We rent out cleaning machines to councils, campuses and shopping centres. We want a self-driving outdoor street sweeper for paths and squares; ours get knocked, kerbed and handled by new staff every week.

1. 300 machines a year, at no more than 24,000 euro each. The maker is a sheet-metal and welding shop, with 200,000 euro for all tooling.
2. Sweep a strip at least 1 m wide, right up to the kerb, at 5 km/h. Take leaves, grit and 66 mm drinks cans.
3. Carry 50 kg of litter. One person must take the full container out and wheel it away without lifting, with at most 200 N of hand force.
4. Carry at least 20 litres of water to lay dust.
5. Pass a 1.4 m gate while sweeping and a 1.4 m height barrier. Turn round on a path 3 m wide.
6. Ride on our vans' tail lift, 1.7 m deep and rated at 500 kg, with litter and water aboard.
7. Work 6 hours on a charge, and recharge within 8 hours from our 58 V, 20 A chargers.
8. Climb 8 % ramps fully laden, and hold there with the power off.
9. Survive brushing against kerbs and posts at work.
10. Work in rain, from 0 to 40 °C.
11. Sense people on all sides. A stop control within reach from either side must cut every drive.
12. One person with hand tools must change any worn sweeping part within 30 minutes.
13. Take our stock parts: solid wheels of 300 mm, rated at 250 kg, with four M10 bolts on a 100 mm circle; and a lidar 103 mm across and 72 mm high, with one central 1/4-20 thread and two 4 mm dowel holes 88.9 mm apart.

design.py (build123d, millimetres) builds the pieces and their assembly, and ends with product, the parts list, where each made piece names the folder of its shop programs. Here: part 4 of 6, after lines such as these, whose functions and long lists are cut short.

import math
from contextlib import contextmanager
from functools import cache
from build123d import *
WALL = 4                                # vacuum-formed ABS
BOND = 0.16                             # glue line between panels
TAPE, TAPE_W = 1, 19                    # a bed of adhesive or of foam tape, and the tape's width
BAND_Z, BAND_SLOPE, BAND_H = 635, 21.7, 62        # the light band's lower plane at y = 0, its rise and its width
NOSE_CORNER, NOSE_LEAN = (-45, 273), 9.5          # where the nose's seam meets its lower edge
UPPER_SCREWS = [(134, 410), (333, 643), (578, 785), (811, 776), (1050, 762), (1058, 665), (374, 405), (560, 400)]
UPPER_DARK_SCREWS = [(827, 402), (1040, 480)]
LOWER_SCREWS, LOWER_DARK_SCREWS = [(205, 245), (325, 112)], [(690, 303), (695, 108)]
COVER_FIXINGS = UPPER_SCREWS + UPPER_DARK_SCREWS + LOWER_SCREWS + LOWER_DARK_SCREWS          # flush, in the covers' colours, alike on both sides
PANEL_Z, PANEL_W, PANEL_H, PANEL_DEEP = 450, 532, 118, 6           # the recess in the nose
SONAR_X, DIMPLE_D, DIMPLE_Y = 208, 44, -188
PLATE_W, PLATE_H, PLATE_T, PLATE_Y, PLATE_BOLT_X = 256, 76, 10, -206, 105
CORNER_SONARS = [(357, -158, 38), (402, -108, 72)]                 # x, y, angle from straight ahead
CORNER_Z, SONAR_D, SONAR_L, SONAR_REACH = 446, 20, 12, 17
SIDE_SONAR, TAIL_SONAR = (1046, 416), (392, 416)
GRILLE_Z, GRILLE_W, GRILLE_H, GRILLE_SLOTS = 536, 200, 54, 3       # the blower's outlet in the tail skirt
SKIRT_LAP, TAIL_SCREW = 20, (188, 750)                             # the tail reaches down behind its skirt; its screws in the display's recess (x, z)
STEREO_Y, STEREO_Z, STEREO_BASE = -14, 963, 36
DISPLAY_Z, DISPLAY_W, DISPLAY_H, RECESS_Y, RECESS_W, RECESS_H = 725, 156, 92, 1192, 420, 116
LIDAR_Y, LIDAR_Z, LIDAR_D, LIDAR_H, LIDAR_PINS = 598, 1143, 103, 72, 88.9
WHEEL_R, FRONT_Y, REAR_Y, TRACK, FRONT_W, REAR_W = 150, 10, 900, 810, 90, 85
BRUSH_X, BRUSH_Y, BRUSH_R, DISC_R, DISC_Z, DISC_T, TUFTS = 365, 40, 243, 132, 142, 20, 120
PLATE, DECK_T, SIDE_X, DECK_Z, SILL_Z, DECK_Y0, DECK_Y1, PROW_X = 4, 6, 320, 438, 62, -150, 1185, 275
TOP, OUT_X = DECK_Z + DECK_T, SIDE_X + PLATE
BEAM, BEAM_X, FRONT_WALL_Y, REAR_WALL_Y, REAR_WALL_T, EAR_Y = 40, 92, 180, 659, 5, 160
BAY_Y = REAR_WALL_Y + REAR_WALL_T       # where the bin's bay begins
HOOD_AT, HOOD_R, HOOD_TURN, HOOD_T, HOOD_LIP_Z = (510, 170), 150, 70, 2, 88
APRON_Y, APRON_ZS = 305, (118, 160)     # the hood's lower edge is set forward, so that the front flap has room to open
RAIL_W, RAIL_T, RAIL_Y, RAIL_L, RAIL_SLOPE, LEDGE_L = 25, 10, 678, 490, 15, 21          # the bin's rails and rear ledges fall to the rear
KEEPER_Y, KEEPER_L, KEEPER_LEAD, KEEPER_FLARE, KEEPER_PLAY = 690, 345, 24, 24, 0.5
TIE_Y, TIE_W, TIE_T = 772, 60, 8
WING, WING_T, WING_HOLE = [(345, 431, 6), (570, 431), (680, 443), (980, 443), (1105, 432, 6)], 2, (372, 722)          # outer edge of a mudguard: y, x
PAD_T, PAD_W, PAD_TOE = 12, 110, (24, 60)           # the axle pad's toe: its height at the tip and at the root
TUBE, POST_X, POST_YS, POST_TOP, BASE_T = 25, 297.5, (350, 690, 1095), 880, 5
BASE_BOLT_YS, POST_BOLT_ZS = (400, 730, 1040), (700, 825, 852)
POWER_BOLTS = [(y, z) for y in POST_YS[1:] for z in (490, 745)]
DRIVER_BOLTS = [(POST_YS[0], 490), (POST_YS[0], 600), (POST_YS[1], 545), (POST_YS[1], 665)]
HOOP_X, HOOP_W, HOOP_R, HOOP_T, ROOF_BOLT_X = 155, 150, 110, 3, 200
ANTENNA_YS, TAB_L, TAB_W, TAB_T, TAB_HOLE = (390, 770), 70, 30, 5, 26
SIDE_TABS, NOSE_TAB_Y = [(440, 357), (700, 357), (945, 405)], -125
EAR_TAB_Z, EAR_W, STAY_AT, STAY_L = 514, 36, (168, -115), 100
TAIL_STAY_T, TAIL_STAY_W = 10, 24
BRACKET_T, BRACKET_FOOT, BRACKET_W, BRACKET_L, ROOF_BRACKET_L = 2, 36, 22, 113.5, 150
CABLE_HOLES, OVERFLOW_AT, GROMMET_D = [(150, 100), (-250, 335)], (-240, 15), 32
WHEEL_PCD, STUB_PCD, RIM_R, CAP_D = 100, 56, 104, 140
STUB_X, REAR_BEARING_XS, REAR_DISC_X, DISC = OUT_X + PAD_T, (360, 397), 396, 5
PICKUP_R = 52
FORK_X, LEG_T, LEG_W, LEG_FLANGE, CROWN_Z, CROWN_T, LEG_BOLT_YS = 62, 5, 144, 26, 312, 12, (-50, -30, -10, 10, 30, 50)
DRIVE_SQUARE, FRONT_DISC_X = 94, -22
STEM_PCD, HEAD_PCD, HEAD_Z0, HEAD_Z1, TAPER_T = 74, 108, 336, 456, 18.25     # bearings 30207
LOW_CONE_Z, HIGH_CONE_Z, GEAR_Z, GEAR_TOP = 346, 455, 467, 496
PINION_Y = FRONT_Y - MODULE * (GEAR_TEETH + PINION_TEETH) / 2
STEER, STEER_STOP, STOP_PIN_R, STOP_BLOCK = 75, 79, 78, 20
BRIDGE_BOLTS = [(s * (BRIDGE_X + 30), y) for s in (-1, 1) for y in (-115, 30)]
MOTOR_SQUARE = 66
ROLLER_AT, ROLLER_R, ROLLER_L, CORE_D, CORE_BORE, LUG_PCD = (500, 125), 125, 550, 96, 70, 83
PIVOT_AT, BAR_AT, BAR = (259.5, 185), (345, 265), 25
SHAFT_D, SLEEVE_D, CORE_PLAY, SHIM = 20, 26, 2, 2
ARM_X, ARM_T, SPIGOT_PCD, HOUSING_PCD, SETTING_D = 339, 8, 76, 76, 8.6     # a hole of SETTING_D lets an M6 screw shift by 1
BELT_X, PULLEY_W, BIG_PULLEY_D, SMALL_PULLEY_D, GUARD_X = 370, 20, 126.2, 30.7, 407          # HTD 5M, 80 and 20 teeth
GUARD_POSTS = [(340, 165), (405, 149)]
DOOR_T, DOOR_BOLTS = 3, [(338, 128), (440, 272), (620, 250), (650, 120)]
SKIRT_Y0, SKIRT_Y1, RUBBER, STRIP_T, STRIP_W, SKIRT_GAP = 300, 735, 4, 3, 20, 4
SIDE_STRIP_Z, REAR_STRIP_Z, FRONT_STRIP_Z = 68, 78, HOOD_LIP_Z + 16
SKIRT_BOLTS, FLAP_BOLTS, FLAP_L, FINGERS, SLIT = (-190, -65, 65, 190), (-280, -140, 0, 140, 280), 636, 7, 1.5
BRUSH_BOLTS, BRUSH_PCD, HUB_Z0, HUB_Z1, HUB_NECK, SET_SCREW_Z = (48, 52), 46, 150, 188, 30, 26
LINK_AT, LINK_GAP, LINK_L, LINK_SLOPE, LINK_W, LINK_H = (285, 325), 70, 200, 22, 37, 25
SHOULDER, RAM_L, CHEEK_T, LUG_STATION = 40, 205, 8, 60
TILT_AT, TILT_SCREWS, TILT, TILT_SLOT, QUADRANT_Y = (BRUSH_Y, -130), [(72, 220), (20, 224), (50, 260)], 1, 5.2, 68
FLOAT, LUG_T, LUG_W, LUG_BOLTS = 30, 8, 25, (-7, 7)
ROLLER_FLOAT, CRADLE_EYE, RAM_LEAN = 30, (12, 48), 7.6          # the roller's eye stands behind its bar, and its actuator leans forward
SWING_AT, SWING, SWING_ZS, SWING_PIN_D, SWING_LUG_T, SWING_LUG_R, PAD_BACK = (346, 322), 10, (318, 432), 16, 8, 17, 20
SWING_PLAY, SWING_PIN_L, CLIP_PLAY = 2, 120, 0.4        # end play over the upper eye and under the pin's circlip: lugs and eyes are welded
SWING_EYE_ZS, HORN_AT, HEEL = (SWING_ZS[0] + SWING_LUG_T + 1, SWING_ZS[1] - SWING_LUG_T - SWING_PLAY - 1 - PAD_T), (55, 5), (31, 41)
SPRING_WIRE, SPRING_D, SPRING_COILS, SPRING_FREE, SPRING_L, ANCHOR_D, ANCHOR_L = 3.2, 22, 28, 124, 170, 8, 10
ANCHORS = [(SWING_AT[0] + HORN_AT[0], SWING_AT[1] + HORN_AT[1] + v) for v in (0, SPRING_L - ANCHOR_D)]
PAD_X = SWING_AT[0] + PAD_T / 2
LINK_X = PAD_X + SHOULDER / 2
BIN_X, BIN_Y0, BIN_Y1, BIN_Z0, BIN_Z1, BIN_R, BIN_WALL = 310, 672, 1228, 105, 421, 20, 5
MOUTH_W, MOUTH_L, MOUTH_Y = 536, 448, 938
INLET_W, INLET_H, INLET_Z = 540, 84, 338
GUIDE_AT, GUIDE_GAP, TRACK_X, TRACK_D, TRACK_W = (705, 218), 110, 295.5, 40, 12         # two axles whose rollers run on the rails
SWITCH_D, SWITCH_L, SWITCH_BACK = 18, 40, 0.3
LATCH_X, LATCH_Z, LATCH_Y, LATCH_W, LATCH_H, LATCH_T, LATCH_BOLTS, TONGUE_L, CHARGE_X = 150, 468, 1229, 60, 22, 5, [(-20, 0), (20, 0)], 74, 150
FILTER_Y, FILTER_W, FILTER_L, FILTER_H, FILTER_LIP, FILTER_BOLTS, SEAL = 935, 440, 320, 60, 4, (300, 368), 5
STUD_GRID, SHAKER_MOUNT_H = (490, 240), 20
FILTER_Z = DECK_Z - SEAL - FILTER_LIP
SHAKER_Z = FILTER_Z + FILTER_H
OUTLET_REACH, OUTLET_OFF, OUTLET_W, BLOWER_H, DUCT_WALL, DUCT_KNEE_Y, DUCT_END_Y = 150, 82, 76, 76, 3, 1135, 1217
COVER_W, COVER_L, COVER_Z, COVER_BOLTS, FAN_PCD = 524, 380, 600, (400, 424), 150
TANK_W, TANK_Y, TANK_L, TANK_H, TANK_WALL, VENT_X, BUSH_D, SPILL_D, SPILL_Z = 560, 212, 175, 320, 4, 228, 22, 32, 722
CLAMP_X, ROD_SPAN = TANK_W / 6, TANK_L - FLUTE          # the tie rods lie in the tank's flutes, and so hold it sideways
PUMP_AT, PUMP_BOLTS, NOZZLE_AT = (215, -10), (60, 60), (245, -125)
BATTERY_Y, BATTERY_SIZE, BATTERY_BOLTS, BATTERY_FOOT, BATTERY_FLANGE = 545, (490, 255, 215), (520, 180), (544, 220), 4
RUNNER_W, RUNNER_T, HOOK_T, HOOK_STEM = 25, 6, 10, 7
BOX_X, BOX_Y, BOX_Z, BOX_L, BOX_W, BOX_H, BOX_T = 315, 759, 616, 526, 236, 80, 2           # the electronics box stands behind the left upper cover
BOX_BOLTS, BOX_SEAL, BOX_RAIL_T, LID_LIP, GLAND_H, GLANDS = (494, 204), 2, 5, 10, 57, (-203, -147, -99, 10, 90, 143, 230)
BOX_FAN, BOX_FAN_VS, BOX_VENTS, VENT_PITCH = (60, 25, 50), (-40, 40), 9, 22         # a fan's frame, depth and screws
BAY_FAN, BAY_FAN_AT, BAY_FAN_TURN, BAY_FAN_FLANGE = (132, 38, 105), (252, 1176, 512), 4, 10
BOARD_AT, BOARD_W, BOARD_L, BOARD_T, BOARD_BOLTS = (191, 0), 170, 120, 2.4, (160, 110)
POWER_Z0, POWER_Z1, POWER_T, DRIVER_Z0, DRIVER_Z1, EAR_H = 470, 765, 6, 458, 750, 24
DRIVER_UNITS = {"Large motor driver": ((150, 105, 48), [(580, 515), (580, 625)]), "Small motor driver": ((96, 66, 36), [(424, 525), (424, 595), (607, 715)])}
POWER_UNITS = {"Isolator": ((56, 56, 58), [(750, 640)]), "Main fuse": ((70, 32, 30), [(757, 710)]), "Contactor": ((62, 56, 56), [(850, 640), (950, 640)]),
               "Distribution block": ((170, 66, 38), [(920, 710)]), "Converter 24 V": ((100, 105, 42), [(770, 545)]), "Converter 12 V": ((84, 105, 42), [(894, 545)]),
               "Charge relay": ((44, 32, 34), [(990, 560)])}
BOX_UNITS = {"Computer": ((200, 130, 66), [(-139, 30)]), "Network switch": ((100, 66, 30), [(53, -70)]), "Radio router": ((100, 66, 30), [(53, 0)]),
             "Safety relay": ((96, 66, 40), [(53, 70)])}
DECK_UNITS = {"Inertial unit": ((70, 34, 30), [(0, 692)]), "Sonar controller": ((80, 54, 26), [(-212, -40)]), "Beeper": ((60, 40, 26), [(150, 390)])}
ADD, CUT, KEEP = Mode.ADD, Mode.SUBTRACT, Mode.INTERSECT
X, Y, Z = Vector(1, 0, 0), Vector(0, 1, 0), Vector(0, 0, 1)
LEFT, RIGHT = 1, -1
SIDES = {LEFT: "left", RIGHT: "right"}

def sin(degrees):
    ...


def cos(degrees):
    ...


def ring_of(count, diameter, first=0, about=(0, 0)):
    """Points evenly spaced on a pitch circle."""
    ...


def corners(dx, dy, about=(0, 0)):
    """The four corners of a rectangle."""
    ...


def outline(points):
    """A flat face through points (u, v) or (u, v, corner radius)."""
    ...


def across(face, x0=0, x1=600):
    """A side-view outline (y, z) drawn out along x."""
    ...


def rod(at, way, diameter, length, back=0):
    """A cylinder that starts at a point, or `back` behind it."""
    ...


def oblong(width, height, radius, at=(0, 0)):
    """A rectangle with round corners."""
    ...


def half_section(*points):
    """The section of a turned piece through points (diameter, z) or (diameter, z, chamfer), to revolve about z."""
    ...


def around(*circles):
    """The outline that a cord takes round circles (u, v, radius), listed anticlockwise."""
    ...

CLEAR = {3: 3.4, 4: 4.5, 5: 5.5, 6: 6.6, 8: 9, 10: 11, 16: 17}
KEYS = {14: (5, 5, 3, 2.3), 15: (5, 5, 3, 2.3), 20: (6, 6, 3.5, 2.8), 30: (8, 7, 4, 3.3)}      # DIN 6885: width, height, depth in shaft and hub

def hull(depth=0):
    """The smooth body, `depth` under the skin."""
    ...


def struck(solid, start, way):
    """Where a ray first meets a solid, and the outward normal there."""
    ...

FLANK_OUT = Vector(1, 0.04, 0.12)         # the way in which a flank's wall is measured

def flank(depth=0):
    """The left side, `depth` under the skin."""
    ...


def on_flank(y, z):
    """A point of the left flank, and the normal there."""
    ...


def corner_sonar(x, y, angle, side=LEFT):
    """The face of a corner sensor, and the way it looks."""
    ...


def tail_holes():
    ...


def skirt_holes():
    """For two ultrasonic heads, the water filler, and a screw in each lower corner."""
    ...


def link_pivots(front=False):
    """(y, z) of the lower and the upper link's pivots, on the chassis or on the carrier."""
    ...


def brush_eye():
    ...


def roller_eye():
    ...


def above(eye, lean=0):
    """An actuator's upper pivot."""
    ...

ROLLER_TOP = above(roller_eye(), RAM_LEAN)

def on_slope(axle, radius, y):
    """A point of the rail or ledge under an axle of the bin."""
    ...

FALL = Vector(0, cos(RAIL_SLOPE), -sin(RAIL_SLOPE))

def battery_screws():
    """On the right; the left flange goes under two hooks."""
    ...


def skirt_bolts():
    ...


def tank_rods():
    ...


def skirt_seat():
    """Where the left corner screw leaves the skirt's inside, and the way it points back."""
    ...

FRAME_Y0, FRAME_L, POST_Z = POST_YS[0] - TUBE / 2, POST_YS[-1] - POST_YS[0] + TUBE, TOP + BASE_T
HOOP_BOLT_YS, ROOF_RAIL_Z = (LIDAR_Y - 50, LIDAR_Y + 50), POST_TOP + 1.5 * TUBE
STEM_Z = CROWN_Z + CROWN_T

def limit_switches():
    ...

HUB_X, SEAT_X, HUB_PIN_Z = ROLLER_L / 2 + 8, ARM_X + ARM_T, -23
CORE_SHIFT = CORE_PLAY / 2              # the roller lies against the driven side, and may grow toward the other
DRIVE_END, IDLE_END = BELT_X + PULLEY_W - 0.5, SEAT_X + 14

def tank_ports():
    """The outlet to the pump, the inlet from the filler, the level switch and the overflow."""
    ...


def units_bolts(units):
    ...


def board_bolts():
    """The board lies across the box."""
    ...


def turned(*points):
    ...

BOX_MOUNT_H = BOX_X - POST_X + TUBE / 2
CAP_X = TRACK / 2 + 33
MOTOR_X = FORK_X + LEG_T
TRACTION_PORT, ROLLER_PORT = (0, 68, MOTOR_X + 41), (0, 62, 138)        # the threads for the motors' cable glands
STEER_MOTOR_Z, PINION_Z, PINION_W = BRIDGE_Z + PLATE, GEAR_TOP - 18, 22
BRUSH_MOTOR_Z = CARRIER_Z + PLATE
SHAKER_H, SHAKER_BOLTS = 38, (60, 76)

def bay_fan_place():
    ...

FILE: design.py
@cache
def make_lidar_window():
    return turned((0, 19), (LIDAR_D - 1.5, 19), (LIDAR_D - 1.5, LIDAR_H - 12), (0, LIDAR_H - 12))


@cache
def make_lidar_top():
    return turned((0, LIDAR_H - 12), (LIDAR_D, LIDAR_H - 12, 0.5), (LIDAR_D, LIDAR_H, 1.5), (0, LIDAR_H))


def lens_barrel(diameter, length):
    """Its front is at z = 0."""
    return half_section((0, -length), (diameter, -length), (diameter, 0, 0.6), (diameter - 5, 0), (diameter - 6, -1), (diameter / 3, -0.3), (0, -0.2))


@cache
def make_stereo_camera():
    with BuildPart() as camera:
        extrude(oblong(66, 22, 4).moved(Pos(0, 0, -5)), amount=8, dir=-Z)
        add([Solid.revolve(lens_barrel(16, 6), 360, Axis.Z).moved(Pos(s * STEREO_BASE / 2, 0, 0)) for s in SIDES])
    return camera.part


@cache
def make_side_camera():
    with BuildPart() as camera:
        revolve(lens_barrel(18.1, 16), Axis.Z)
    return camera.part


@cache
def make_sonar():
    """An ultrasonic head; its face is at z = 0."""
    return turned((0, -SONAR_L), (SONAR_D - 0.1, -SONAR_L), (SONAR_D - 0.1, 0, 0.8), (SONAR_D - 4, 0), (SONAR_D - 4.6, -0.4), (0, -0.4))


@cache
def make_display():
    with BuildPart() as display:
        extrude(oblong(DISPLAY_W + 14, DISPLAY_H + 14, 8), amount=3, dir=Z)
        extrude(oblong(DISPLAY_W - 1, DISPLAY_H - 1, 6), amount=26, dir=-Z)
        extrude(oblong(DISPLAY_W - 8, DISPLAY_H - 8, 1).moved(Pos(0, 0, 3)), amount=0.6, dir=-Z, mode=CUT)
    return display.part


def panel_fitting(depth, *head):
    """A fitting for a hole of 22, with a thread M22 x 1."""
    return turned((0, -depth), (20, -depth), (20, -14), (22, -14), (22, 0), (29, 0), *head)


@cache
def make_stop_button():
    return panel_fitting(44, (29, 9), (18, 10), (18, 16), (40, 17), (40, 25, 2), (24, 29), (0, 30))


@cache
def make_key_switch():
    return panel_fitting(36, (28, 5, 1), (16, 5), (16, 4), (0, 4))


@cache
def make_charge_socket():
    return panel_fitting(28, (29, 10, 1.5), (0, 10))


@cache
def make_latch_body():
    """Two countersunk screws hold its flange from outside."""
    with BuildPart() as body:
        extrude(oblong(LATCH_W - 4, 28, 10), amount=3, dir=Z)
        add(rod((0, 0, 0), -Z, 22, 14))
        add(rod((0, 0, 3), -Z, 14.1, 17), mode=CUT)
        with Locations([(*p, 3) for p in LATCH_BOLTS]):
            CounterSinkHole(CLEAR[5] / 2, 5.7, counter_sink_angle=90)
    return body.part


@cache
def make_latch_tongue():
    """It is turned by its rib. Its ramp of 15 degrees draws the bin the last 4 into its seals, and its flat tip then holds it there."""
    with BuildPart() as tongue:
        revolve(half_section((0, -17), (19, -17), (19, -14.1), (14, -14.1), (14, 3.1), (0, 3.1)), Axis.Z)
        extrude(around((0, 0, 13), (0, -TONGUE_L, 20)).moved(Pos(0, 0, 3.1)), amount=5, dir=Z)
        add([across(outline([(10, 8), (10, 14, 4), (-TONGUE_L - 10, 22, 6), (-TONGUE_L - 10, 8)]), -2.5, 2.5),
             Solid.make_cone(5, 20, LATCH_Y - BIN_Y1 + 3.1, Plane((0, -TONGUE_L, BIN_Y1 - LATCH_Y)))])
    return tongue.part


# ================================================================ where each copy goes, and in what order
PLACES, STANDARD, BODIES, JOINS, STEPS = {}, {}, {"chassis": []}, [], [[]]
HERE = Location()


def at(point, way=Z, across_way=None):
    """A place whose z runs along `way`."""
    return Location(Plane(point, x_dir=across_way, z_dir=way))


def flat_x(x, y=0, z=0):
    """The place of a plate that is drawn in side view, and is thick toward +x."""
    return at((x, y, z), X, Y)


def flat_y(y, x=0, z=0):
    """The place of a plate that is drawn in front view, and is thick toward -y."""
    return at((x, y, z), -Y, X)


def outside(side, x, thick):
    """Where a plate begins that lies from x outward on that side."""
    return x if side == LEFT else -x - thick


def lying(side, x, y, z, thick):
    """The place of a level plate that is drawn for the left side; on the right it is turned over."""
    return Pos(x, y, z) if side == LEFT else Location((-x, y, z + thick), (0, 180, 0))


def spots(place, points, z=0, turned_over=False):
    """Places on a piece's face."""
    return [place * Location((*p, z), (180 * turned_over, 0, 0)) for p in points]


def rounded(vector):
    return [round(v, 3) for v in vector]


def new(name, places, body="chassis", **joins):
    """Copies of a piece on a body, each joined to the copies named."""
    places = places if isinstance(places, list) else [places]
    known = PLACES.setdefault(name, [])
    copies = [f"{name}-{len(known) + k}" for k in range(1, len(places) + 1)]
    known += places
    BODIES.setdefault(body, []).extend(copies)
    JOINS.extend([copy, other, how] for how, others in joins.items() for other in ([others] if isinstance(others, str) else others) for copy in copies)
    return copies


def put(copies, way, travel=60):
    """One step of the assembly: from a direction, or along a list of moves."""
    STEPS[-1].append({"put": copies, **({"path": [rounded(move) for move in way]} if isinstance(way, list) else {"from": rounded(way), "travel": travel})})


def fit(name, places, way=None, travel=60, body="chassis", via=(), **joins):
    """New copies, put in from `way`, or else each along its own z; `via` leads on from there to the open."""
    copies, steps = new(name, places, body, **joins), {}
    for copy, place in zip(copies, PLACES[name][-len(copies):]):
        steps.setdefault(tuple(rounded(place.z_axis.direction)) if way is None else 0, []).append(copy)
    for own, together in steps.items():
        put(together, [Vector(own) * travel, *via] if via else own or way, travel)
    return copies


@contextmanager
def aside(name, way, travel=400):
    """What is built on the bench first, and then put in as one."""
    STEPS.append([])
    yield
    steps = STEPS.pop()
    STEPS[-1].append({"group": name, "steps": steps})
    put(["@" + name], way, travel)


def standard(name, norm, finish="blackened steel"):
    STANDARD[name] = {"bought": norm, "finish": finish}
    return name


def screws(kind, size, length, places, body="chassis", via=()):
    norm = {"Cap screw": "ISO4762", "Button screw": "ISO7380", "Countersunk screw": "ISO10642", "Bolt": "ISO4017"}[kind]
    return fit(standard(f"{kind} M{size}x{length}", f"{norm} M{size}x{length}"), places, None, length + 4, body, via)


def nuts(kind, size, places, body="chassis", travel=20, via=()):
    norm = {"Nut": "ISO4032", "Lock nut": "ISO7040", "Thin nut": "ISO4035"}[kind]
    return fit(standard(f"{kind} M{size}", f"{norm} M{size}"), places, None, travel, body, via)


def clinch_nuts(size, places, sheet):
    return fit(standard(f"Clinch nut M{size}", f"CLINCH M{size}"), places, travel=10, press=sheet)


def locked(kind, size, length, places, body="chassis"):
    """Screws on wedge-lock washers, where they turn or shake."""
    places = places if isinstance(places, list) else [places]
    fit(f"Lock washer M{size}", places, None, 10, body)
    screws(kind, size, length, [place * Pos(0, 0, LOCK_WASHERS[size][2]) for place in places], body)


def washers(size, places, body="chassis"):
    return fit(standard(f"Washer M{size}", f"ISO7089 M{size}"), places, None, 25, body)


def ball_bearing(number, place, inner_body, outer_body, way, **joins):
    rings = [new(standard(f"Bearing {number} {ring} ring", f"BEARING {number}-2RS"), place, body, **(joins if ring == "outer" else {}))[0]
             for ring, body in (("inner", inner_body), ("outer", outer_body))]
    put(rings, way)
    return rings[0]


def key_in(shaft, place, z, body, copy):
    """A key is tapped into its seat (P9), and drawn size on size"""
    width, height, deep, _ = KEYS[shaft]
    return fit(f"Key {width}x{height}x22", place * Pos(shaft / 2 - deep, 0, z), place.x_axis.direction, 20, body, press=copy)


def end_screw(size, place, body):
    """A wide washer and a screw in a shaft's end."""
    fit(f"End washer M{size}", place, None, 10, body)
    locked("Cap screw" if size < 10 else "Bolt", size, {5: 12, 6: 12, 8: 16, 10: 20}[size], place * Pos(0, 0, END_WASHERS[size][1]), body)


END_WASHERS = {4: (12, 1), 5: (20, 2), 6: (22, 2), 8: (28, 3), 10: (32, 3)}           # outside, thickness
LOCK_WASHERS = {5: (5.4, 9, 1.8), 6: (6.5, 10.8, 1.8), 8: (8.7, 13.5, 2.5), 10: (10.7, 16.6, 2.5)}         # bore, outside, thickness

def weld_chassis():
    deck = fit("Deck", Pos(0, 0, DECK_Z), Z)
    fit("Nose beam", [at((s * BEAM_X, DECK_Y0, DECK_Z - BEAM / 2), Y, X) for s in SIDES], -Z, weld=deck)
    fit("Front wall", flat_y(FRONT_WALL_Y + PLATE), -Z, weld=deck)
    wall = fit("Rear wall", flat_y(BAY_Y), -Z, 400, weld=deck)
    for s in SIDES:
        plate = fit("Side plate", flat_x(outside(s, SIDE_X, PLATE)), X * s, weld=[*deck, *wall, "Front wall-1"])
        fit("Axle pad", flat_x(outside(s, OUT_X, PAD_T), REAR_Y, WHEEL_R), X * s, weld=plate)
        fit("Swing lug", [lying(s, *SWING_AT, z, SWING_LUG_T) for z in (SWING_ZS[0], SWING_ZS[1] - SWING_LUG_T)], X * s, weld=plate)
        fit("Spring tab", lying(s, *ANCHORS[1], SWING_EYE_ZS[1], SWING_LUG_T), X * s, weld=plate)
        for name, under, y in (("Bin rail", (TRACK_D + RAIL_T) / 2, RAIL_Y), ("Keeper rail", -(TRACK_D + PLATE) / 2 - KEEPER_PLAY, KEEPER_Y)):
            fit(name, at((s * (SIDE_X - RAIL_W / 2), *on_slope(GUIDE_AT, under, y)), FALL, X), -X * s, weld=plate)
        fit("Skirt stay", lying(s, *skirt_seat()[0] - Z * TAIL_STAY_T / 2, TAIL_STAY_T), X * s, weld=plate)
        fit("Mudguard", lying(s, 0, 0, TOP - WING_T, WING_T), X * s, weld=plate)
        fit("Battery runner", at((-BATTERY_FOOT[0] / 2, BATTERY_Y + s * BATTERY_BOLTS[1] / 2, TOP + RUNNER_T / 2), X, Y), Z, weld=deck)
        fit("Battery hook", flat_y(BATTERY_Y + s * BATTERY_BOLTS[1] / 2 + HOOK_T / 2, BATTERY_FOOT[0] / 2, TOP), Z, weld=deck)
        fit("Shell tab", [at((s * (OUT_X + TAB_HOLE), y + s * TAB_T / 2, z), -Y * s, X * s) for y, z in SIDE_TABS], X * s, weld=plate)
        fit("Shell tab", at((s * (SIDE_X + TAB_HOLE), EAR_Y + (s - 1) * TAB_T / 2, EAR_TAB_Z), -Y * s, X * s), -Y, weld=plate)
        fit("Nose stay", at((s * (STAY_AT[0] - TAB_T / 2), STAY_AT[1], TOP + STAY_L - TAB_HOLE), X * s, -Z), Z, weld=deck)
        fit("Latch lug", flat_y(LATCH_Y, s * LATCH_X, LATCH_Z), Z, weld=deck)
        fit("Shell tab", at((s * (BEAM_X - TAB_T / 2), NOSE_TAB_Y, DECK_Z - BEAM - TAB_L + TAB_HOLE), X * s, Z), -Z, weld=f"Nose beam-{1 if s == LEFT else 2}")
        fit("Steering stop", Pos(0, FRONT_Y, TOP) * Rot(0, 0, s * STEER_STOP) * Pos(-s * (5 + STOP_BLOCK / 2), STOP_PIN_R, 0), Z, weld=deck)
    sides = ["Side plate-1", "Side plate-2"]
    fit("Axle beam", at((-SIDE_X, TIE_Y, SILL_Z + TIE_T / 2), X, Y), -Z, weld=sides)
    fit("Roller hood", HERE, -Z, 400, weld=sides)
    fit("Actuator lug", flat_x(-SHOULDER / 2 - PLATE, *ROLLER_TOP), Z, weld=deck)
    fit("Outer lug", flat_x(SHOULDER / 2 + 1, *ROLLER_TOP), Z, weld=deck)
    fit("Fan plate", bay_fan_place() * Pos(0, 0, -PLATE), Z, weld=deck)
    clinch_nuts(5, [at((x, APRON_Y + HOOD_T / 2, FRONT_STRIP_Z), Y) for x in FLAP_BOLTS], "Roller hood-1")
    for s, plate in zip(SIDES, sides):
        clinch_nuts(5, [at((s * SIDE_X, *p), -X * s) for p in DOOR_BOLTS], plate)
    fit("Deck grommet", [Pos(*p, DECK_Z) for p in (*CABLE_HOLES, OVERFLOW_AT)], Z, 20)
    fit("Box grommet", [Pos(s * WING_HOLE[0], WING_HOLE[1], TOP - WING_T) for s in SIDES], Z, 20)
    fit("Bin switch", [at((s * (SIDE_X + SWITCH_BACK), *GUIDE_AT), X * s) for s in SIDES], travel=20)
    fit("Ring nut M18", [at((s * OUT_X, *GUIDE_AT), X * s) for s in SIDES], travel=50)


def fit_rear_wheel(s):
    wheel = f"{SIDES[s]} rear wheel"

    def on_axle(x):
        return at((s * x, REAR_Y, WHEEL_R), X * s, Y * s)

    fit("Stub axle", on_axle(STUB_X))
    screws("Cap screw", 8, 20, spots(on_axle(STUB_X), ring_of(4, STUB_PCD, 45), 10))
    fit("Speed pickup", on_axle(STUB_X) * Pos(0, PICKUP_R, 0))
    screws("Cap screw", 5, 12, on_axle(STUB_X) * Pos(0, PICKUP_R + 20, 4))
    with aside(f"{SIDES[s]} rear hub", X * s, 100):
        hub = fit("Rear hub", on_axle(REAR_DISC_X), body=wheel)
        ball_bearing(6205, on_axle(REAR_BEARING_XS[0]), "chassis", wheel, -X * s, press=hub)
        fit("Bearing spacer", on_axle(REAR_BEARING_XS[0] + 15))
        ball_bearing(6205, on_axle(REAR_BEARING_XS[1]), "chassis", wheel, X * s, press=hub)
    end_screw(10, on_axle(REAR_BEARING_XS[1] + 15), "chassis")
    put(new("Rear tyre", on_axle(TRACK / 2), wheel) + new("Rear rim", on_axle(TRACK / 2), wheel), X * s, 100)
    screws("Bolt", 10, 16, spots(on_axle(REAR_DISC_X + DISC), ring_of(4, WHEEL_PCD, 45)), wheel)
    ring = fit(standard("O-ring", f"ORING {CAP_D - 1.5}x3", "black rubber"), on_axle(CAP_X - 7), body=wheel)
    cap = fit("Hub cap", on_axle(CAP_X), body=wheel, press=ring)
    fit("Hub ring", on_axle(CAP_X + 1), body=wheel, glue=cap)
    fit("Hub star", on_axle(CAP_X - 3.5), body=wheel, glue=cap)


def fit_steering():
    axle, upright = at((0, FRONT_Y, WHEEL_R), X, Y), Pos(0, FRONT_Y, 0)

    def rightward(x):
        return at((x, FRONT_Y, WHEEL_R), -X, -Y)

    with aside("steering head", Z, 150):
        head = fit("Steering head", upright * Pos(0, 0, HEAD_Z0))
        for place, way in ((upright * Pos(0, 0, LOW_CONE_Z), -Z), (at((0, FRONT_Y, HIGH_CONE_Z), -Z, X), Z)):
            put(new("Steering bearing cup", place, press=head) + new("Steering bearing cone", place, "fork"), way)
        fit("Steering seal", upright * Pos(0, 0, HEAD_Z0), -Z, press=head)
    screws("Cap screw", 8, 16, spots(upright, ring_of(6, HEAD_PCD, 30), DECK_Z, True))
    with aside("fork", -Z, 260):
        crown = fit("Fork crown", upright * Pos(0, 0, CROWN_Z), body="fork")
        fit("Axle leg", rightward(-FORK_X), body="fork", weld=crown)
        stem = fit("Steering stem", upright * Pos(0, 0, STEM_Z), body="fork")
        screws("Cap screw", 8, 20, spots(upright, ring_of(6, STEM_PCD, 30), CROWN_Z, True), "fork")
        stub = fit("Front axle", rightward(-FORK_X), X, body="fork")
        washers(16, rightward(-MOTOR_X), "fork")
        nuts("Nut", 16, rightward(-MOTOR_X - 3), "fork", 30)
        with aside("traction unit", X, 160):
            put(new("Reducer case", axle, "fork") + new("Reducer output", axle, "front wheel") + new("Reducer sun", axle, "traction rotor"), X)
            fit("Motor leg", flat_x(FORK_X, FRONT_Y, WHEEL_R), body="fork")
            put([new(name, axle, "fork")[0] for name in ("Traction stator", "Traction brake", "Traction encoder")] + new("Traction rotor", axle, "traction rotor", press="Reducer sun-1"), X)
            fit("Cable gland", axle * at(TRACTION_PORT, Y), travel=20, body="fork")
            screws("Cap screw", 8, 25, spots(axle, corners(DRIVE_SQUARE, DRIVE_SQUARE), MOTOR_X + 10), "fork")
            put(new("Front tyre", rightward(0), "front wheel") + new("Front rim", rightward(0), "front wheel"), -X, 100)
            hub = fit("Front hub", rightward(FRONT_DISC_X - DISC), body="front wheel")
            screws("Bolt", 10, 25, spots(rightward(FRONT_DISC_X - DISC), ring_of(4, WHEEL_PCD, 45), 8), "front wheel")
            JOINS.append([ball_bearing(6205, rightward(FRONT_DISC_X - DISC - 14), "fork", "front wheel", -X, press=hub), stub[0], "press"])
        screws("Cap screw", 6, 16, [at((MOTOR_X, FRONT_Y + y, CROWN_Z + CROWN_T / 2), X) for y in LEG_BOLT_YS], "fork")
    fit("Stem locknut", upright * Pos(0, 0, HIGH_CONE_Z), Z, 90, "fork")
    key_in(30, upright, (GEAR_Z + GEAR_TOP) / 2, "fork", stem)
    gear = fit("Steering gear", upright * Pos(0, 0, GEAR_Z), Z, 80, "fork")
    fit("Stem circlip", upright * Pos(0, 0, GEAR_TOP), Z, 50, "fork", snap=stem)
    fit(standard("Stop pin", "ISO2338 10x45"), upright * Pos(0, STOP_PIN_R, GEAR_TOP - 41), Z, body="fork", press=gear)
    motor = Pos(0, PINION_Y, STEER_MOTOR_Z) * Rot(0, 0, 90)
    with aside("steering drive", Z, 100):
        fit("Steering bridge", HERE)
        put(new("Steering motor", motor) + new("Steering motor shaft", motor, "steering pinion"), Z)
        screws("Cap screw", 6, 12, spots(motor, corners(MOTOR_SQUARE, MOTOR_SQUARE), -PLATE, True))
        fit("Steering pinion", motor * Pos(0, 0, PINION_Z - STEER_MOTOR_Z), -Z, body="steering pinion")
        end_screw(5, at((0, PINION_Y, PINION_Z), -Z), "steering pinion")
        fit("Limit switch", [Pos(*p, STEER_MOTOR_Z) for p in limit_switches()])          # screwed down to 1.5 over the stop pin, and locked
        fit(standard("Thin nut M8", "ISO4035 M8x1"), [Pos(*p, STEER_MOTOR_Z) for p in limit_switches()], travel=40)
    washers(6, [Pos(*p, TOP + PLATE) for p in BRIDGE_BOLTS])
    screws("Cap screw", 6, 12, [Pos(*p, TOP + PLATE + 1.6) for p in BRIDGE_BOLTS])
    put(new("Steering encoder", upright * Pos(0, 0, STEER_MOTOR_Z)) + new("Steering encoder hub", upright * Pos(0, 0, STEER_MOTOR_Z), "fork"), Z)
    fit(standard("Set screw", "ISO4026 M4x6"), upright * at((11, 0, STEER_MOTOR_Z + 33.5), X), travel=10, body="fork")
    fit("End washer M4", spots(upright, [(0, -33), (0, 33)], STEER_MOTOR_Z + 0.5), travel=40)
    screws("Cap screw", 4, 6, spots(upright, [(0, -33), (0, 33)], STEER_MOTOR_Z + 1.5))


def pivot(s, x, point, diameter=16, length=SHOULDER, body="chassis"):
    """A shoulder screw whose shoulder stands on a face at x."""
    fit(f"Shoulder screw {diameter}x{length}", at((x + s * length, *point), X * s), travel=80, body=body)


def fit_float_lug(name, foot, body, via=()):
    """foot: the middle of the face that it stands on, with x along that face's fall."""
    fit(name, foot * at((0, LUG_T / 2, 0), -Y, X), foot.z_axis.direction, 20, body)
    screws("Cap screw", 5, 35, spots(foot, [(v, 0) for v in LUG_BOLTS], -LINK_H, True), body, via)


def fit_actuator(name, s, x, eye, lean=0, on="chassis"):
    """Hangs from its upper pivot; its clevis pin lies in the lug's slot."""
    top = above(eye, lean)
    place = Pos(x, *top) * Rot(lean, 0, 0)
    put(new("Actuator", place, f"{name} actuator") + new("Actuator rod", place, f"{name} rod"), place.z_axis.direction, 240)
    pivot(s, x - s * SHOULDER / 2, top, 10, SHOULDER + 10 * (x == 0), on)
    if x == 0:
        nuts("Lock nut", 8, at((-SHOULDER / 2 - PLATE, *top), -X), travel=16)
    pin = fit("Clevis pin", at((x + s * 10, *eye), X * s), travel=26, body=f"{name} rod", via=[-Y * 80, -Z * 300] if x == 0 else ())
    fit(standard("Pin clip", "DIN6799 6"), at((x - s * 10.28, *eye), -X * s, Z), -Z, 12, f"{name} rod", snap=pin)


def fit_roller():
    """To change the roller: two screws free the left arm, which slides off with its bearing; then the door comes off by hand."""
    def on_roller(s, x):
        return at((s * x, *ROLLER_AT), X * s, Y)

    def on_pivot(s, x):
        return at((s * x, *PIVOT_AT), X * s, Y)

    def on_hub(s):
        return on_roller(s, HUB_X - s * CORE_SHIFT)

    put(new("Roller motor", on_pivot(LEFT, -SIDE_X)) + new("Roller rotor", on_pivot(LEFT, -SIDE_X), "roller rotor"), [X * 80, -Y * 20, -Z * 200])
    fit("Cable gland", on_pivot(LEFT, -SIDE_X) * at(ROLLER_PORT, Y), travel=12, via=[X * 80, -Z * 300])
    fit("Cradle bar", flat_x(0, *BAR_AT), X, 700, "cradle")
    fit_float_lug("Cradle lug", at((0, BAR_AT[0], BAR_AT[1] + BAR / 2), Z, Y), "cradle", [-Y * 70, -Z * 260])
    fit_actuator("roller", LEFT, 0, roller_eye(), RAM_LEAN)
    for name, y, z, way in (("Front flap", APRON_Y - HOOD_T / 2, FRONT_STRIP_Z, -Y), ("Cross flap", BAY_Y, REAR_STRIP_Z, Y)):
        place = at((0, y, z), way, -X * way.Y)
        fit(name, place, -Z)
        fit("Flap strip", place * Pos(0, 0, RUBBER), -Z)
        screws("Button screw", 5, 12, spots(place, [(v, 0) for v in FLAP_BOLTS], RUBBER + STRIP_T))
    with aside("roller", -Z, 300):
        shaft = fit("Drive shaft", on_roller(RIGHT, 0), body="roller")
        for s in (RIGHT, LEFT):
            with aside(f"{SIDES[s]} roller hub", X * s, 140):
                hub = fit("Roller hub", on_hub(s), body="roller")
                fit(standard("Drive pin", "ISO2338 8x20"), spots(on_hub(s), ring_of(2, LUG_PCD, 90), -20), body="roller", press=hub)
            if s == RIGHT:
                fit(standard("Cross pin", "ISO2338 8x60"), on_hub(s) * at((-30, 0, HUB_PIN_Z), X), travel=80, body="roller", press=hub)
                fit("Roller brush", on_roller(LEFT, -CORE_SHIFT), travel=700, body="roller")
            fit("Hub sleeve", on_hub(s), travel=120, body="roller")
        fit("Spring washer", on_roller(LEFT, SEAT_X - CORE_PLAY - 0.2), travel=30, body="roller")
    for s in SIDES:
        with aside(f"{SIDES[s]} door", X * s, 100):
            door = fit("Roller door", flat_x(outside(s, OUT_X, DOOR_T)), X * s)
            clinch_nuts(5, [at((s * OUT_X, *p), -X * s) for p in skirt_bolts()], door)
        fit("Knurled screw M5", [at((s * (OUT_X + DOOR_T), *p), X * s) for p in DOOR_BOLTS], travel=14)
        place = at((s * (OUT_X + DOOR_T), (SKIRT_Y0 + SKIRT_Y1) / 2, SIDE_STRIP_Z), X * s, Y * s)
        fit("Side skirt", place)
        fit("Skirt strip", place * Pos(0, 0, RUBBER))
        screws("Button screw", 5, 12, spots(place, [(v, 0) for v in SKIRT_BOLTS], RUBBER + STRIP_T))
        fit("Pivot spigot", on_pivot(s, OUT_X), travel=90)
        screws("Countersunk screw", 6, 30, spots(on_pivot(s, ARM_X - SHIM - 1.15), ring_of(4, SPIGOT_PCD, 45)))
        if s == LEFT:
            nuts("Lock nut", 6, spots(on_pivot(s, SIDE_X), ring_of(4, SPIGOT_PCD, 45), 0, True))
        fit("Arm shim", on_pivot(s, ARM_X - SHIM - 1))
        with aside(f"{SIDES[s]} arm", X * s, 80):
            arm = fit("Roller arm", flat_x(outside(s, ARM_X, ARM_T)), X * s, body="cradle")
            fit("Arm bush", on_pivot(-s, -ARM_X), body="cradle", press=arm)
        locked("Bolt", 10, 25, at((s * SEAT_X, *BAR_AT), X * s), "cradle")
        ball_bearing(6204, on_roller(s, SEAT_X), "roller", "cradle", X * s)
        fit("Bearing housing", on_roller(s, SEAT_X), body="cradle")
        washers(6, spots(on_roller(s, SEAT_X), ring_of(3, HOUSING_PCD), 8), "cradle")
        screws("Cap screw", 6, 16, spots(on_roller(s, SEAT_X), ring_of(3, HOUSING_PCD), 9.6), "cradle")
    end_screw(8, on_roller(LEFT, IDLE_END), "roller")
    key_in(SHAFT_D, on_roller(RIGHT, DRIVE_END), -14, "roller", shaft)
    fit("Roller pulley", on_roller(RIGHT, BELT_X), body="roller")
    end_screw(8, on_roller(RIGHT, BELT_X + PULLEY_W), "roller")
    fit("Motor pulley", on_pivot(RIGHT, BELT_X), body="roller rotor")
    end_screw(5, on_pivot(RIGHT, BELT_X + PULLEY_W), "roller rotor")
    STEPS[-1].append({"put": new("Belt", flat_x(2.5 - BELT_X - PULLEY_W), "cradle"), "in_place": "wound"})
    fit("Guard spacer", [at((-SEAT_X, *p), -X) for p in GUARD_POSTS], body="cradle")
    fit("Belt guard", flat_x(-GUARD_X - 2), -X, body="cradle")
    screws("Button screw", 6, 8, [at((-GUARD_X - 2, *p), -X) for p in GUARD_POSTS], "cradle")


def spring_end(s, along):
    """A point of a swing spring's axis; its loops lie on the heads of their anchors."""
    return Vector(s * ANCHORS[0][0], ANCHORS[0][1] - ANCHOR_D / 2 + along, SWING_EYE_ZS[1] - ANCHOR_L + SPRING_WIRE / 2)


def fit_swing(s):
    body, (x, y) = f"{SIDES[s]} swing", (s * SWING_AT[0], SWING_AT[1])
    with aside(body, X * s, 80):
        pad = fit("Link pad", flat_x(outside(s, PAD_X - PAD_T, PAD_T)), X * s, body=body)
        for z, face, way in zip(SWING_EYE_ZS, (0, PAD_T), (-Z, Z)):
            eye = fit("Swing eye", lying(s, *SWING_AT, z, PAD_T), Y, body=body, weld=pad)
            fit("Link bush", at((x, y, z + face), way), travel=20, body=body, press=eye)
    pin = fit("Swing pin", Pos(x, y, SWING_ZS[1]), travel=130)
    fit("Swing circlip", at((x, y, SWING_ZS[0] - CLIP_PLAY - 0.1), -Z, X * s), travel=20, snap=pin)
    anchors = [at((s * u, v, SWING_EYE_ZS[1] - ANCHOR_L), -Z) for u, v in ANCHORS]
    fit(f"Shoulder screw {ANCHOR_D}x{ANCHOR_L}", anchors[0], travel=30, body=body)
    fit("Swing spring", at(spring_end(s, 0), Y, -X), [-Y * 3.5, -Z * 12, X * s * 100])
    fit(f"Shoulder screw {ANCHOR_D}x{ANCHOR_L}", anchors[1], travel=30)


def fit_brush_lift(s):
    side = SIDES[s]
    fit_swing(s)
    cheek, carrier, brush, motor = f"{side} cheek", f"{side} carrier", f"{side} brush", Pos(s * BRUSH_X, BRUSH_Y, BRUSH_MOTOR_Z)
    for level_name, rear, front in zip(("lower", "upper"), link_pivots(), link_pivots(front=True)):
        body = f"{side} {level_name} link"
        place = at((s * LINK_X, *rear), (0, -cos(LINK_SLOPE), -sin(LINK_SLOPE)), X)
        with aside(body, X * s, 60):
            link = fit("Brush link", place, body=body)
            fit("Link bush", [at((s * LINK_X + w * LINK_W / 2, *p), X * w) for p in (rear, front) for w in SIDES], body=body, press=link)
            if level_name == "upper":
                fit_float_lug("Float lug", place * at((0, LINK_H / 2, LUG_STATION), Y, Z), body)
        pivot(s, s * PAD_X, rear, body=f"{side} swing")
    with aside(carrier, -Y, 150):
        box = fit(f"Brush carrier {side}", HERE, body=carrier)
        fit(standard("Clinch nut M5", "CLINCH M5"), [at((s * OUT_X, *p), X * s) for p in TILT_SCREWS], travel=10, body=carrier, press=box)
        with aside(cheek, -X * s, 60):
            plate = fit("Brush cheek", flat_x(outside(s, SIDE_X - CHEEK_T, CHEEK_T)), -X * s, body=cheek)
            fit("Pivot boss", [at((s * SIDE_X, *p), X * s) for p in link_pivots(front=True)], body=cheek, weld=plate)
        washers(5, [at((s * (SIDE_X - CHEEK_T), *p), -X * s) for p in TILT_SCREWS], carrier)
        screws("Cap screw", 5, 16, [at((s * (SIDE_X - CHEEK_T - 1), *p), -X * s) for p in TILT_SCREWS], carrier)
        put(new("Brush motor", motor, carrier) + new("Brush motor shaft", motor, brush), Z, 100)
        nuts("Lock nut", 5, spots(motor, corners(*BRUSH_BOLTS), -PLATE, True), carrier)
        fit("Brush hub", motor * Pos(0, 0, HUB_Z0 - BRUSH_MOTOR_Z), -Z, body=brush)
        end_screw(5, at((s * BRUSH_X, BRUSH_Y, HUB_Z0), -Z), brush)
        fit(standard("Set screw", "ISO4026 M4x6"), at((s * BRUSH_X, BRUSH_Y - 13.5, HUB_Z0 + SET_SCREW_Z), -Y), travel=10, body=brush)
    for front in link_pivots(front=True):
        pivot(s, s * PAD_X, front, body=cheek)
    fit_actuator(side, s, s * LINK_X, brush_eye(), on=f"{side} swing")


def fit_filter():
    """With the bin out, four hand screws free the filter, and it drops out of the deck."""
    middle, foot = Pos(0, FILTER_Y, 0), TOP + SEAL
    fit("Inlet gasket", at((0, BAY_Y, INLET_Z), Y, X), travel=30, glue="Rear wall-1")
    fit("Bin gasket", at((0, MOUTH_Y, DECK_Z), -Z, X), travel=30, glue="Deck-1")
    fit("Filter gasket", Pos(0, 0, DECK_Z - SEAL - 2), -Z, 30, glue="Deck-1")
    fit("Cover gasket", Pos(0, 0, TOP), glue="Deck-1")
    fit("Filter post", spots(middle, corners(*STUD_GRID), TOP), travel=12)
    fit("Shaker mount", spots(middle, corners(*STUD_GRID), SHAKER_Z - SHAKER_MOUNT_H), travel=14)
    fit("Cover spacer", spots(middle, corners(*COVER_BOLTS), TOP), travel=12)
    shaker = middle * Pos(0, 0, SHAKER_Z + 3)
    with aside("shaker", Z, 60):
        frame = fit("Shaker frame", middle * Pos(0, 0, SHAKER_Z))
        clinch_nuts(5, spots(shaker, corners(*SHAKER_BOLTS), -3, True), frame)
        put(new("Shaker motor", shaker) + new("Shaker weights", shaker, "shaker"), Z)
        locked("Cap screw", 5, 12, spots(shaker, corners(*SHAKER_BOLTS), 5))
    locked("Cap screw", 6, 10, spots(shaker, corners(*STUD_GRID)))
    blower = middle * Location((0, 0, COVER_Z + WALL), (0, 0, -90))
    with aside("filter cover", Z, 200):
        fit("Filter cover", HERE)
        fit("Cover grommet", Pos(170, FILTER_Y - 90, COVER_Z))
        put(new("Blower", blower) + new("Blower wheel", blower, "blower"), Z)
        screws("Button screw", 5, 12, spots(blower, ring_of(4, FAN_PCD, 45), -WALL, True))
    screws("Cap screw", 6, 16, spots(middle, corners(*COVER_BOLTS), foot + WALL))
    duct = fit("Exhaust duct", HERE, Y, glue="Blower-1")
    fit("Duct gasket", at((0, DUCT_END_Y, GRILLE_Z), Y, X), glue=duct)
    fit("Filter", middle * Pos(0, 0, FILTER_Z), [-Z * 100, Y * 500])
    fit("Knurled screw M6", spots(middle, corners(*FILTER_BOLTS), FILTER_Z, True), travel=20)


def fit_deck_units():
    fit_units(DECK_UNITS, Pos(0, 0, TOP))
    fan = fit("Bay fan", bay_fan_place())
    screws("Cap screw", 4, 16, spots(bay_fan_place(), corners(BAY_FAN[2], BAY_FAN[2]), BAY_FAN_FLANGE))
    fit("Fan gasket", HERE, Y, glue=fan)
    fit("Nozzle", [at((s * NOZZLE_AT[0], NOZZLE_AT[1], DECK_Z), -Z) for s in SIDES], travel=30)
    nuts("Thin nut", 10, [Pos(s * NOZZLE_AT[0], NOZZLE_AT[1], TOP) for s in SIDES])
    fit("Water pump", Pos(*PUMP_AT, TOP))
    screws("Cap screw", 4, 10, spots(HERE, corners(*PUMP_BOLTS, PUMP_AT), TOP + 4))
    with aside("tank", Z, 350):
        tank = fit("Water tank", HERE)
        for name, (point, way, hole) in zip(("Tank outlet", "Tank inlet", "Level switch", "Overflow"), tank_ports()):
            bush = fit("Tank bush" if hole == BUSH_D else "Overflow bush", at(point, way) * Pos(0, 0, -TANK_WALL))
            fit(name, at(point, way) * Pos(0, 0, 3), press=bush)
        fit("Vent cap", Pos(VENT_X, TANK_Y, TOP + TANK_H), press=tank)
    fit(standard("Tank rod", "ROD M6x340"), spots(HERE, tank_rods(), DECK_Z + 340.5), travel=10)
    fit("Tank clamp", [at((s * CLAMP_X, TANK_Y, TOP + TANK_H), Z, Y) for s in SIDES])
    nuts("Lock nut", 6, spots(HERE, tank_rods(), TOP + TANK_H + PLATE))


def fit_units(units, face, length=8):
    for name, (size, places) in units.items():
        fit(name, spots(face, places))
    screws("Cap screw", 4, length, spots(face, units_bolts(units), 3))


BOX = at((BOX_X, BOX_Y, BOX_Z), X, Y)


def fit_electronics():
    """The box is hung open and wired in place; its lid goes on last."""
    floor, lid = BOX * Pos(0, 0, BOX_T), BOX * Location((0, 0, BOX_H + BOX_SEAL + BOX_T), (180, 0, 0))
    fit("Rubber mount", spots(BOX, corners(*BOX_BOLTS), -BOX_MOUNT_H))
    screws("Cap screw", 5, 12, spots(BOX, corners(*BOX_BOLTS), -BOX_MOUNT_H - BOX_RAIL_T, True))
    with aside("electronics", X, 120):
        tray = fit("Electronics tray", BOX)
        clinch_nuts(4, spots(BOX, units_bolts(BOX_UNITS), 0, True), tray)
        fit(standard("Board standoff", "STANDOFF M3x10"), spots(BOX, board_bolts()), -X, 15, press=tray)
        fit("Box grommet", [BOX * at((u, BOX_T - BOX_W / 2, GLAND_H), -Y) for u in GLANDS], travel=12)
        for v in BOX_FAN_VS:
            fan, bolts = BOX * at((-BOX_L / 2, v, BOX_H / 2), -X, Y), corners(BOX_FAN[2], BOX_FAN[2])
            clinch_nuts(4, spots(fan, bolts, -BOX_T, True), tray)
            fit("Box fan", fan)
            screws("Cap screw", 4, 30, spots(fan, bolts, BOX_FAN[1]))
        fit_units(BOX_UNITS, floor)
        fit("Control board", floor * Location((*BOARD_AT, 8), (0, 0, 90)))
        screws("Cap screw", 3, 8, spots(floor, board_bolts(), 8 + BOARD_T))
    fit("Lid post", spots(floor, corners(*BOX_BOLTS)), travel=90)
    with aside("electronics lid", X, 100):
        cover = fit("Electronics lid", lid)
        fit("Lid gasket", lid * Pos(0, 0, BOX_T), glue=cover)
    screws("Button screw", 5, 10, spots(lid, corners(*BOX_BOLTS), 0, True))

def fit_upper_frame():
    with aside("upper frame", Z, 450):
        for s in SIDES:
            rail = fit("Base rail", at((s * POST_X, FRAME_Y0 - 10, TOP + BASE_T / 2), Y, X), Z)
            fit("Post", [Pos(s * POST_X, y, POST_Z) for y in POST_YS], weld=rail)
        for k, y in enumerate(POST_YS):
            posts = [f"Post-{k + 1}", f"Post-{k + 4}"]
            fit("Cross tube", flat_x(-POST_X - TUBE / 2, y, POST_TOP + TUBE / 2), Z, weld=posts)
        fit("Box rail", [at((POST_X - (TUBE + BOX_RAIL_T) / 2, FRAME_Y0, BOX_Z + s * BOX_BOLTS[1] / 2), Y, Z) for s in SIDES], -X, weld=[f"Post-{k}" for k in (1, 2, 3)])
        rails = fit("Roof rail", [at((s * (HOOP_X - TUBE / 2), FRAME_Y0, ROOF_RAIL_Z), Y, X) for s in SIDES], Z, weld=[f"Cross tube-{k}" for k in (1, 2, 3)])
        fit("Antenna plate", [Pos(0, y, ROOF_RAIL_Z + TUBE / 2) for y in ANTENNA_YS], weld=rails)
        fit("Tail stay", [flat_x(s * TAIL_SCREW[0] - TAIL_STAY_T / 2, RECESS_Y - WALL, TAIL_SCREW[1]) for s in SIDES], -Z, weld="Cross tube-3")
        for k, s in enumerate(SIDES):
            for post, z in ((0, POST_BOLT_ZS[0]), (1, POST_BOLT_ZS[1]), (0, POST_BOLT_ZS[2])):
                fit("Rivet nut", flat_y(POST_YS[post] - TUBE / 2, s * POST_X, z), travel=15, crimp=f"Post-{3 * k + post + 1}")
            fit("Rivet nut", flat_y(POST_YS[1] - TUBE / 2, s * ROOF_BOLT_X, POST_TOP + TUBE / 2), travel=15, crimp="Cross tube-2")
            fit("Rivet nut", [at((s * HOOP_X, y, ROOF_RAIL_Z), X * s) for y in HOOP_BOLT_YS], travel=15, crimp=rails[k])
        for k, post_y in enumerate(POST_YS, 4):
            fit("Rivet nut", [at((-POST_X - TUBE / 2, y, z), -X) for y, z in POWER_BOLTS + DRIVER_BOLTS if y == post_y], travel=15, crimp=f"Post-{k}")
        fit("Antenna", [Pos(0, y, ROOF_RAIL_Z + TUBE / 2 + 3) for y in ANTENNA_YS])
        nuts("Nut", 10, [at((0, y, ROOF_RAIL_Z + TUBE / 2), -Z) for y in ANTENNA_YS])
        fit_electronics()
    screws("Cap screw", 6, 12, [Pos(s * POST_X, y, POST_Z) for s in SIDES for y in BASE_BOLT_YS])
    fit_plate("Power plate", POWER_UNITS, POWER_BOLTS)


def fit_plate(name, units, bolts):
    face = at((-POST_X - TUBE / 2 - POWER_T, 0, 0), -X, Y)
    with aside(name.lower(), -X, 200):
        fit(name, flat_x(-POST_X - TUBE / 2 - POWER_T))
        fit_units({unit_name: (size, [(y, -z) for y, z in places]) for unit_name, (size, places) in units.items()}, face, 10)
    screws("Button screw", 5, 16, spots(face, [(y, -z) for y, z in bolts]))


def fit_battery():
    """It goes into the finished body through the right cover's window, and is changed the same way."""
    fit("Battery", Pos(0, BATTERY_Y, TOP + RUNNER_T), -X, 760)
    screws("Cap screw", 6, 12, spots(HERE, battery_screws(), TOP + RUNNER_T + BATTERY_FLANGE), via=[-X * 300])
    fit_plate("Driver plate", DRIVER_UNITS, DRIVER_BOLTS)


def sided(vector, s):
    x, y, z = vector
    return Vector(s * x, y, z)


@cache
def bracket_aim(panel, bolt, face, guess, over):
    """Where a bracket's foot lies square on a panel's inside, for a screw on a face of the frame; `over`: the foot points back over that face."""
    inside = flank(2 * WALL + TAPE) if panel == "seat" else hull(WALL)
    face, way = Vector(face), Vector(guess)
    heel, along_foot = (Vector(bolt) + face * BRACKET_T, -face) if over else (Vector(bolt), face)
    for _ in range(3):
        normal = struck(inside, heel + along_foot * BRACKET_FOOT / 2 + way * 300, -way)[1]
        way = (way + (normal - face * normal.dot(face)) * 2).normalized()
    foot = [heel + along_foot * u + way.cross(face) * v for u in (4, BRACKET_FOOT) for v in (-BRACKET_W / 2, BRACKET_W / 2)]
    return heel + way * (min((struck(inside, p + way * 300, -way)[0] - p).dot(way) for p in foot) - BOND / 2), way, along_foot


def glue_brackets(name, panel, copy, holds, sides):
    """Bonds brackets in a panel, and gives the places of their screws."""
    places = []
    for s in sides:
        for bolt, face, guess, over in holds:
            origin, way, along_foot = (sided(v, s) for v in bracket_aim(panel, bolt, face, guess, over))
            fit(name, at(origin, way, along_foot), -way, 20, glue=copy)
            places.append(at(sided(Vector(bolt) + Vector(face) * BRACKET_T, s), sided(face, s)))
    return places


def bracket_screws(places, length, *via):
    """via: the way out from a screw on the left."""
    for place in places:
        screws("Button screw", 5, length, place, via=[sided(move, math.copysign(1, place.position.X)) for move in via])


def flank_place(s, point, out=0):
    """A place on a side, square to the skin; `out` counts as the wall does."""
    on_skin, normal = on_flank(*point)
    return at(sided(on_skin + normal * (out * normal.dot(FLANK_OUT)), s), sided(normal, s))


def spread(name, on):
    """Adhesive or sealant from the gun."""
    copies = new(name, HERE, glue=on)
    STEPS[-1].append({"put": copies, "in_place": "poured"})
    return copies


def fit_side(s):
    side, half = SIDES[s], TUBE / 2
    holds = [((POST_X, POST_YS[0] - half, POST_BOLT_ZS[0]), (0, -1, 0), (1, 0, 0.1), True), ((POST_X, POST_YS[1] - half, POST_BOLT_ZS[1]), (0, -1, 0), (1, 0, 0.2), True),
             *[((OUT_X + TAB_HOLE, y - TAB_T / 2, z), (0, -1, 0), (1, 0, 0), True) for y, z in SIDE_TABS],
             ((SIDE_X + TAB_HOLE, EAR_Y - TAB_T, EAR_TAB_Z), (0, -1, 0), (1, 0, 0.1), True)]
    with aside(f"{side} side", X * s, 250):
        shell = fit(f"Side shell {side}", HERE, X * s, glue=f"Flank backing {side}-1")
        seat = fit(f"Cover seat {side}", HERE, -X * s, glue=spread(f"Seat bond {side}", shell))
        fit(f"Side gasket {side}", HERE, X * s, glue=seat)
        fit(f"Quarter cladding {side}", HERE, X * s, glue=spread(f"Cladding bond {side}", shell))
        fit("Ultrasonic head", flank_place(s, SIDE_SONAR, 5), glue=shell)
        fit(standard("Insert M5", "INSERT M5x6"), [flank_place(s, p, -WALL - 0.2) for p in COVER_FIXINGS], travel=12, press=seat)
        places = glue_brackets("Shell bracket", "seat", seat, holds, [s])
    ways_out = ([-Z * 130, X * 300], [X * 30 - Z * 60, -Y * 305, -Z * 175, X * 200], [X * 70, -Z * 110, X * 200], [-Y * 100, X * 70, -Z * 110, X * 200], [-Y * 340, X * 70, -Z * 160, X * 200],
                [X * 60 - Z * 40, Y * 160, X * 200])
    for k, (place, via) in enumerate(zip(places, ways_out)):
        bracket_screws([place], 12 if k < 2 else 8, *via)


def fit_covers(s):
    side = SIDES[s]
    for name, light, dark in (("Upper", UPPER_SCREWS, UPPER_DARK_SCREWS), ("Lower", LOWER_SCREWS, LOWER_DARK_SCREWS)):
        with aside(f"{side} {name.lower()} cover", X * s, 100):
            cover = fit(f"{name} cover {side}", HERE, X * s)
            fit(f"{name} cladding {side}", HERE, X * s, glue=cover)
        for screw, finish, points in (("Cover screw", WHITE, light), ("Cladding screw", GREY, dark)):
            fit(standard(screw, "ISO10642 M5x10", finish), [flank_place(s, p, -0.19) for p in points], travel=14)


def panel_mount(name, place, wall):
    fit(name, place)
    fit("Ring nut M22", place * Location((0, 0, -wall), (180, 0, 0)), travel=50)


def fit_backing(seam, way, panels):
    """way: where the left strip comes from."""
    return [fit(f"{seam} backing {side}", HERE, sided(way, s), glue=panels)[0] for s, side in SIDES.items()]


def fit_nose():
    """It is only screwed on, over a lap, and opens the bay of steering and pump."""
    with aside("nose", (0, -cos(BAND_SLOPE), -sin(BAND_SLOPE)), 250):
        nose = fit("Nose", Rot(-NOSE_LEAN, 0, 0), -Y)
        tape = fit("Tape strip", flat_y(PLATE_Y, 0, PANEL_Z), glue=nose)
        fit("Number plate", flat_y(PLATE_Y - TAPE, 0, PANEL_Z), glue=tape)
        fit(standard("Plate screw", "ISO7380 M5x25", "steel"), [flat_y(PLATE_Y - TAPE - PLATE_T, s * PLATE_BOLT_X, PANEL_Z) for s in SIDES], travel=30)
        nuts("Lock nut", 5, [at((s * PLATE_BOLT_X, PLATE_Y + WALL, PANEL_Z), Y) for s in SIDES])
        fit("Ultrasonic head", [flat_y(DIMPLE_Y - 3, s * SONAR_X, PANEL_Z) for s in SIDES], glue=nose)
        fit_backing("Nose", -X, nose)
        for s, side in SIDES.items():
            pod = fit(f"Corner pod {side}", HERE, Vector(s, -1, 0), glue=nose)
            fit("Ultrasonic head", [at(*corner_sonar(*sonar, s)) for sonar in CORNER_SONARS], glue=pod)
        places = glue_brackets("Shell bracket", "hull", nose, [((BEAM_X + TAB_T / 2, NOSE_TAB_Y, DECK_Z - BEAM - TAB_L + TAB_HOLE), (1, 0, 0), (0, -1, 0), True),
                                                               ((STAY_AT[0] + TAB_T / 2, STAY_AT[1], TOP + STAY_L - TAB_HOLE), (1, 0, 0), (0, -1, 0.1), True)], SIDES)
    bracket_screws(places, 8, X * 120, -Z * 450)
    fit("Rear hood", HERE, Y + Z * 0.2, 600, glue=[f"{seam} backing {side}-1" for seam in ("Canopy", "Flank") for side in SIDES.values()])


def fit_tail():
    """With the bin out, four screws from outside free it; it opens the bay of blower, shaker and fan."""
    with aside("tail", Y, 300):
        tail = fit("Tail", HERE, Y)
        skirt_copy = fit("Tail skirt", HERE, Y, 120, glue=tail)
        fit_backing("Tail", -Y, tail)
        panel_mount("Fill coupling", at(*skirt_holes()[2][:2]), WALL + 0.9)
        fit("Tail lens", HERE, Y, glue=tail)
        for side in SIDES.values():
            fit(f"Tail amber {side}", HERE, Y, glue=tail)
        with aside("tail lamp", -Y, 80):
            fit("Tail strip", HERE, Y, glue=fit("Tail channel", HERE, -Y, glue=tail))
        fit("Display", at((0, RECESS_Y, DISPLAY_Z), Y, X), glue=tail)
        for name, s in (("Key switch", LEFT), ("Charge socket", RIGHT)):
            panel_mount(name, at((s * CHARGE_X, RECESS_Y, DISPLAY_Z), Y), WALL)
        fit("Ultrasonic head", [at(point + normal * 3, normal) for point, normal, _ in skirt_holes()[:2]], glue=skirt_copy)
    seat, out = skirt_seat()
    screws("Button screw", 5, 16, [at(point, way) for point, way, _ in tail_holes()])
    fit(standard("Skirt screw", "ISO7380 M5x16", "steel"), [at(sided(seat + out * (WALL + 0.1), s), sided(out, s)) for s in SIDES], travel=20)
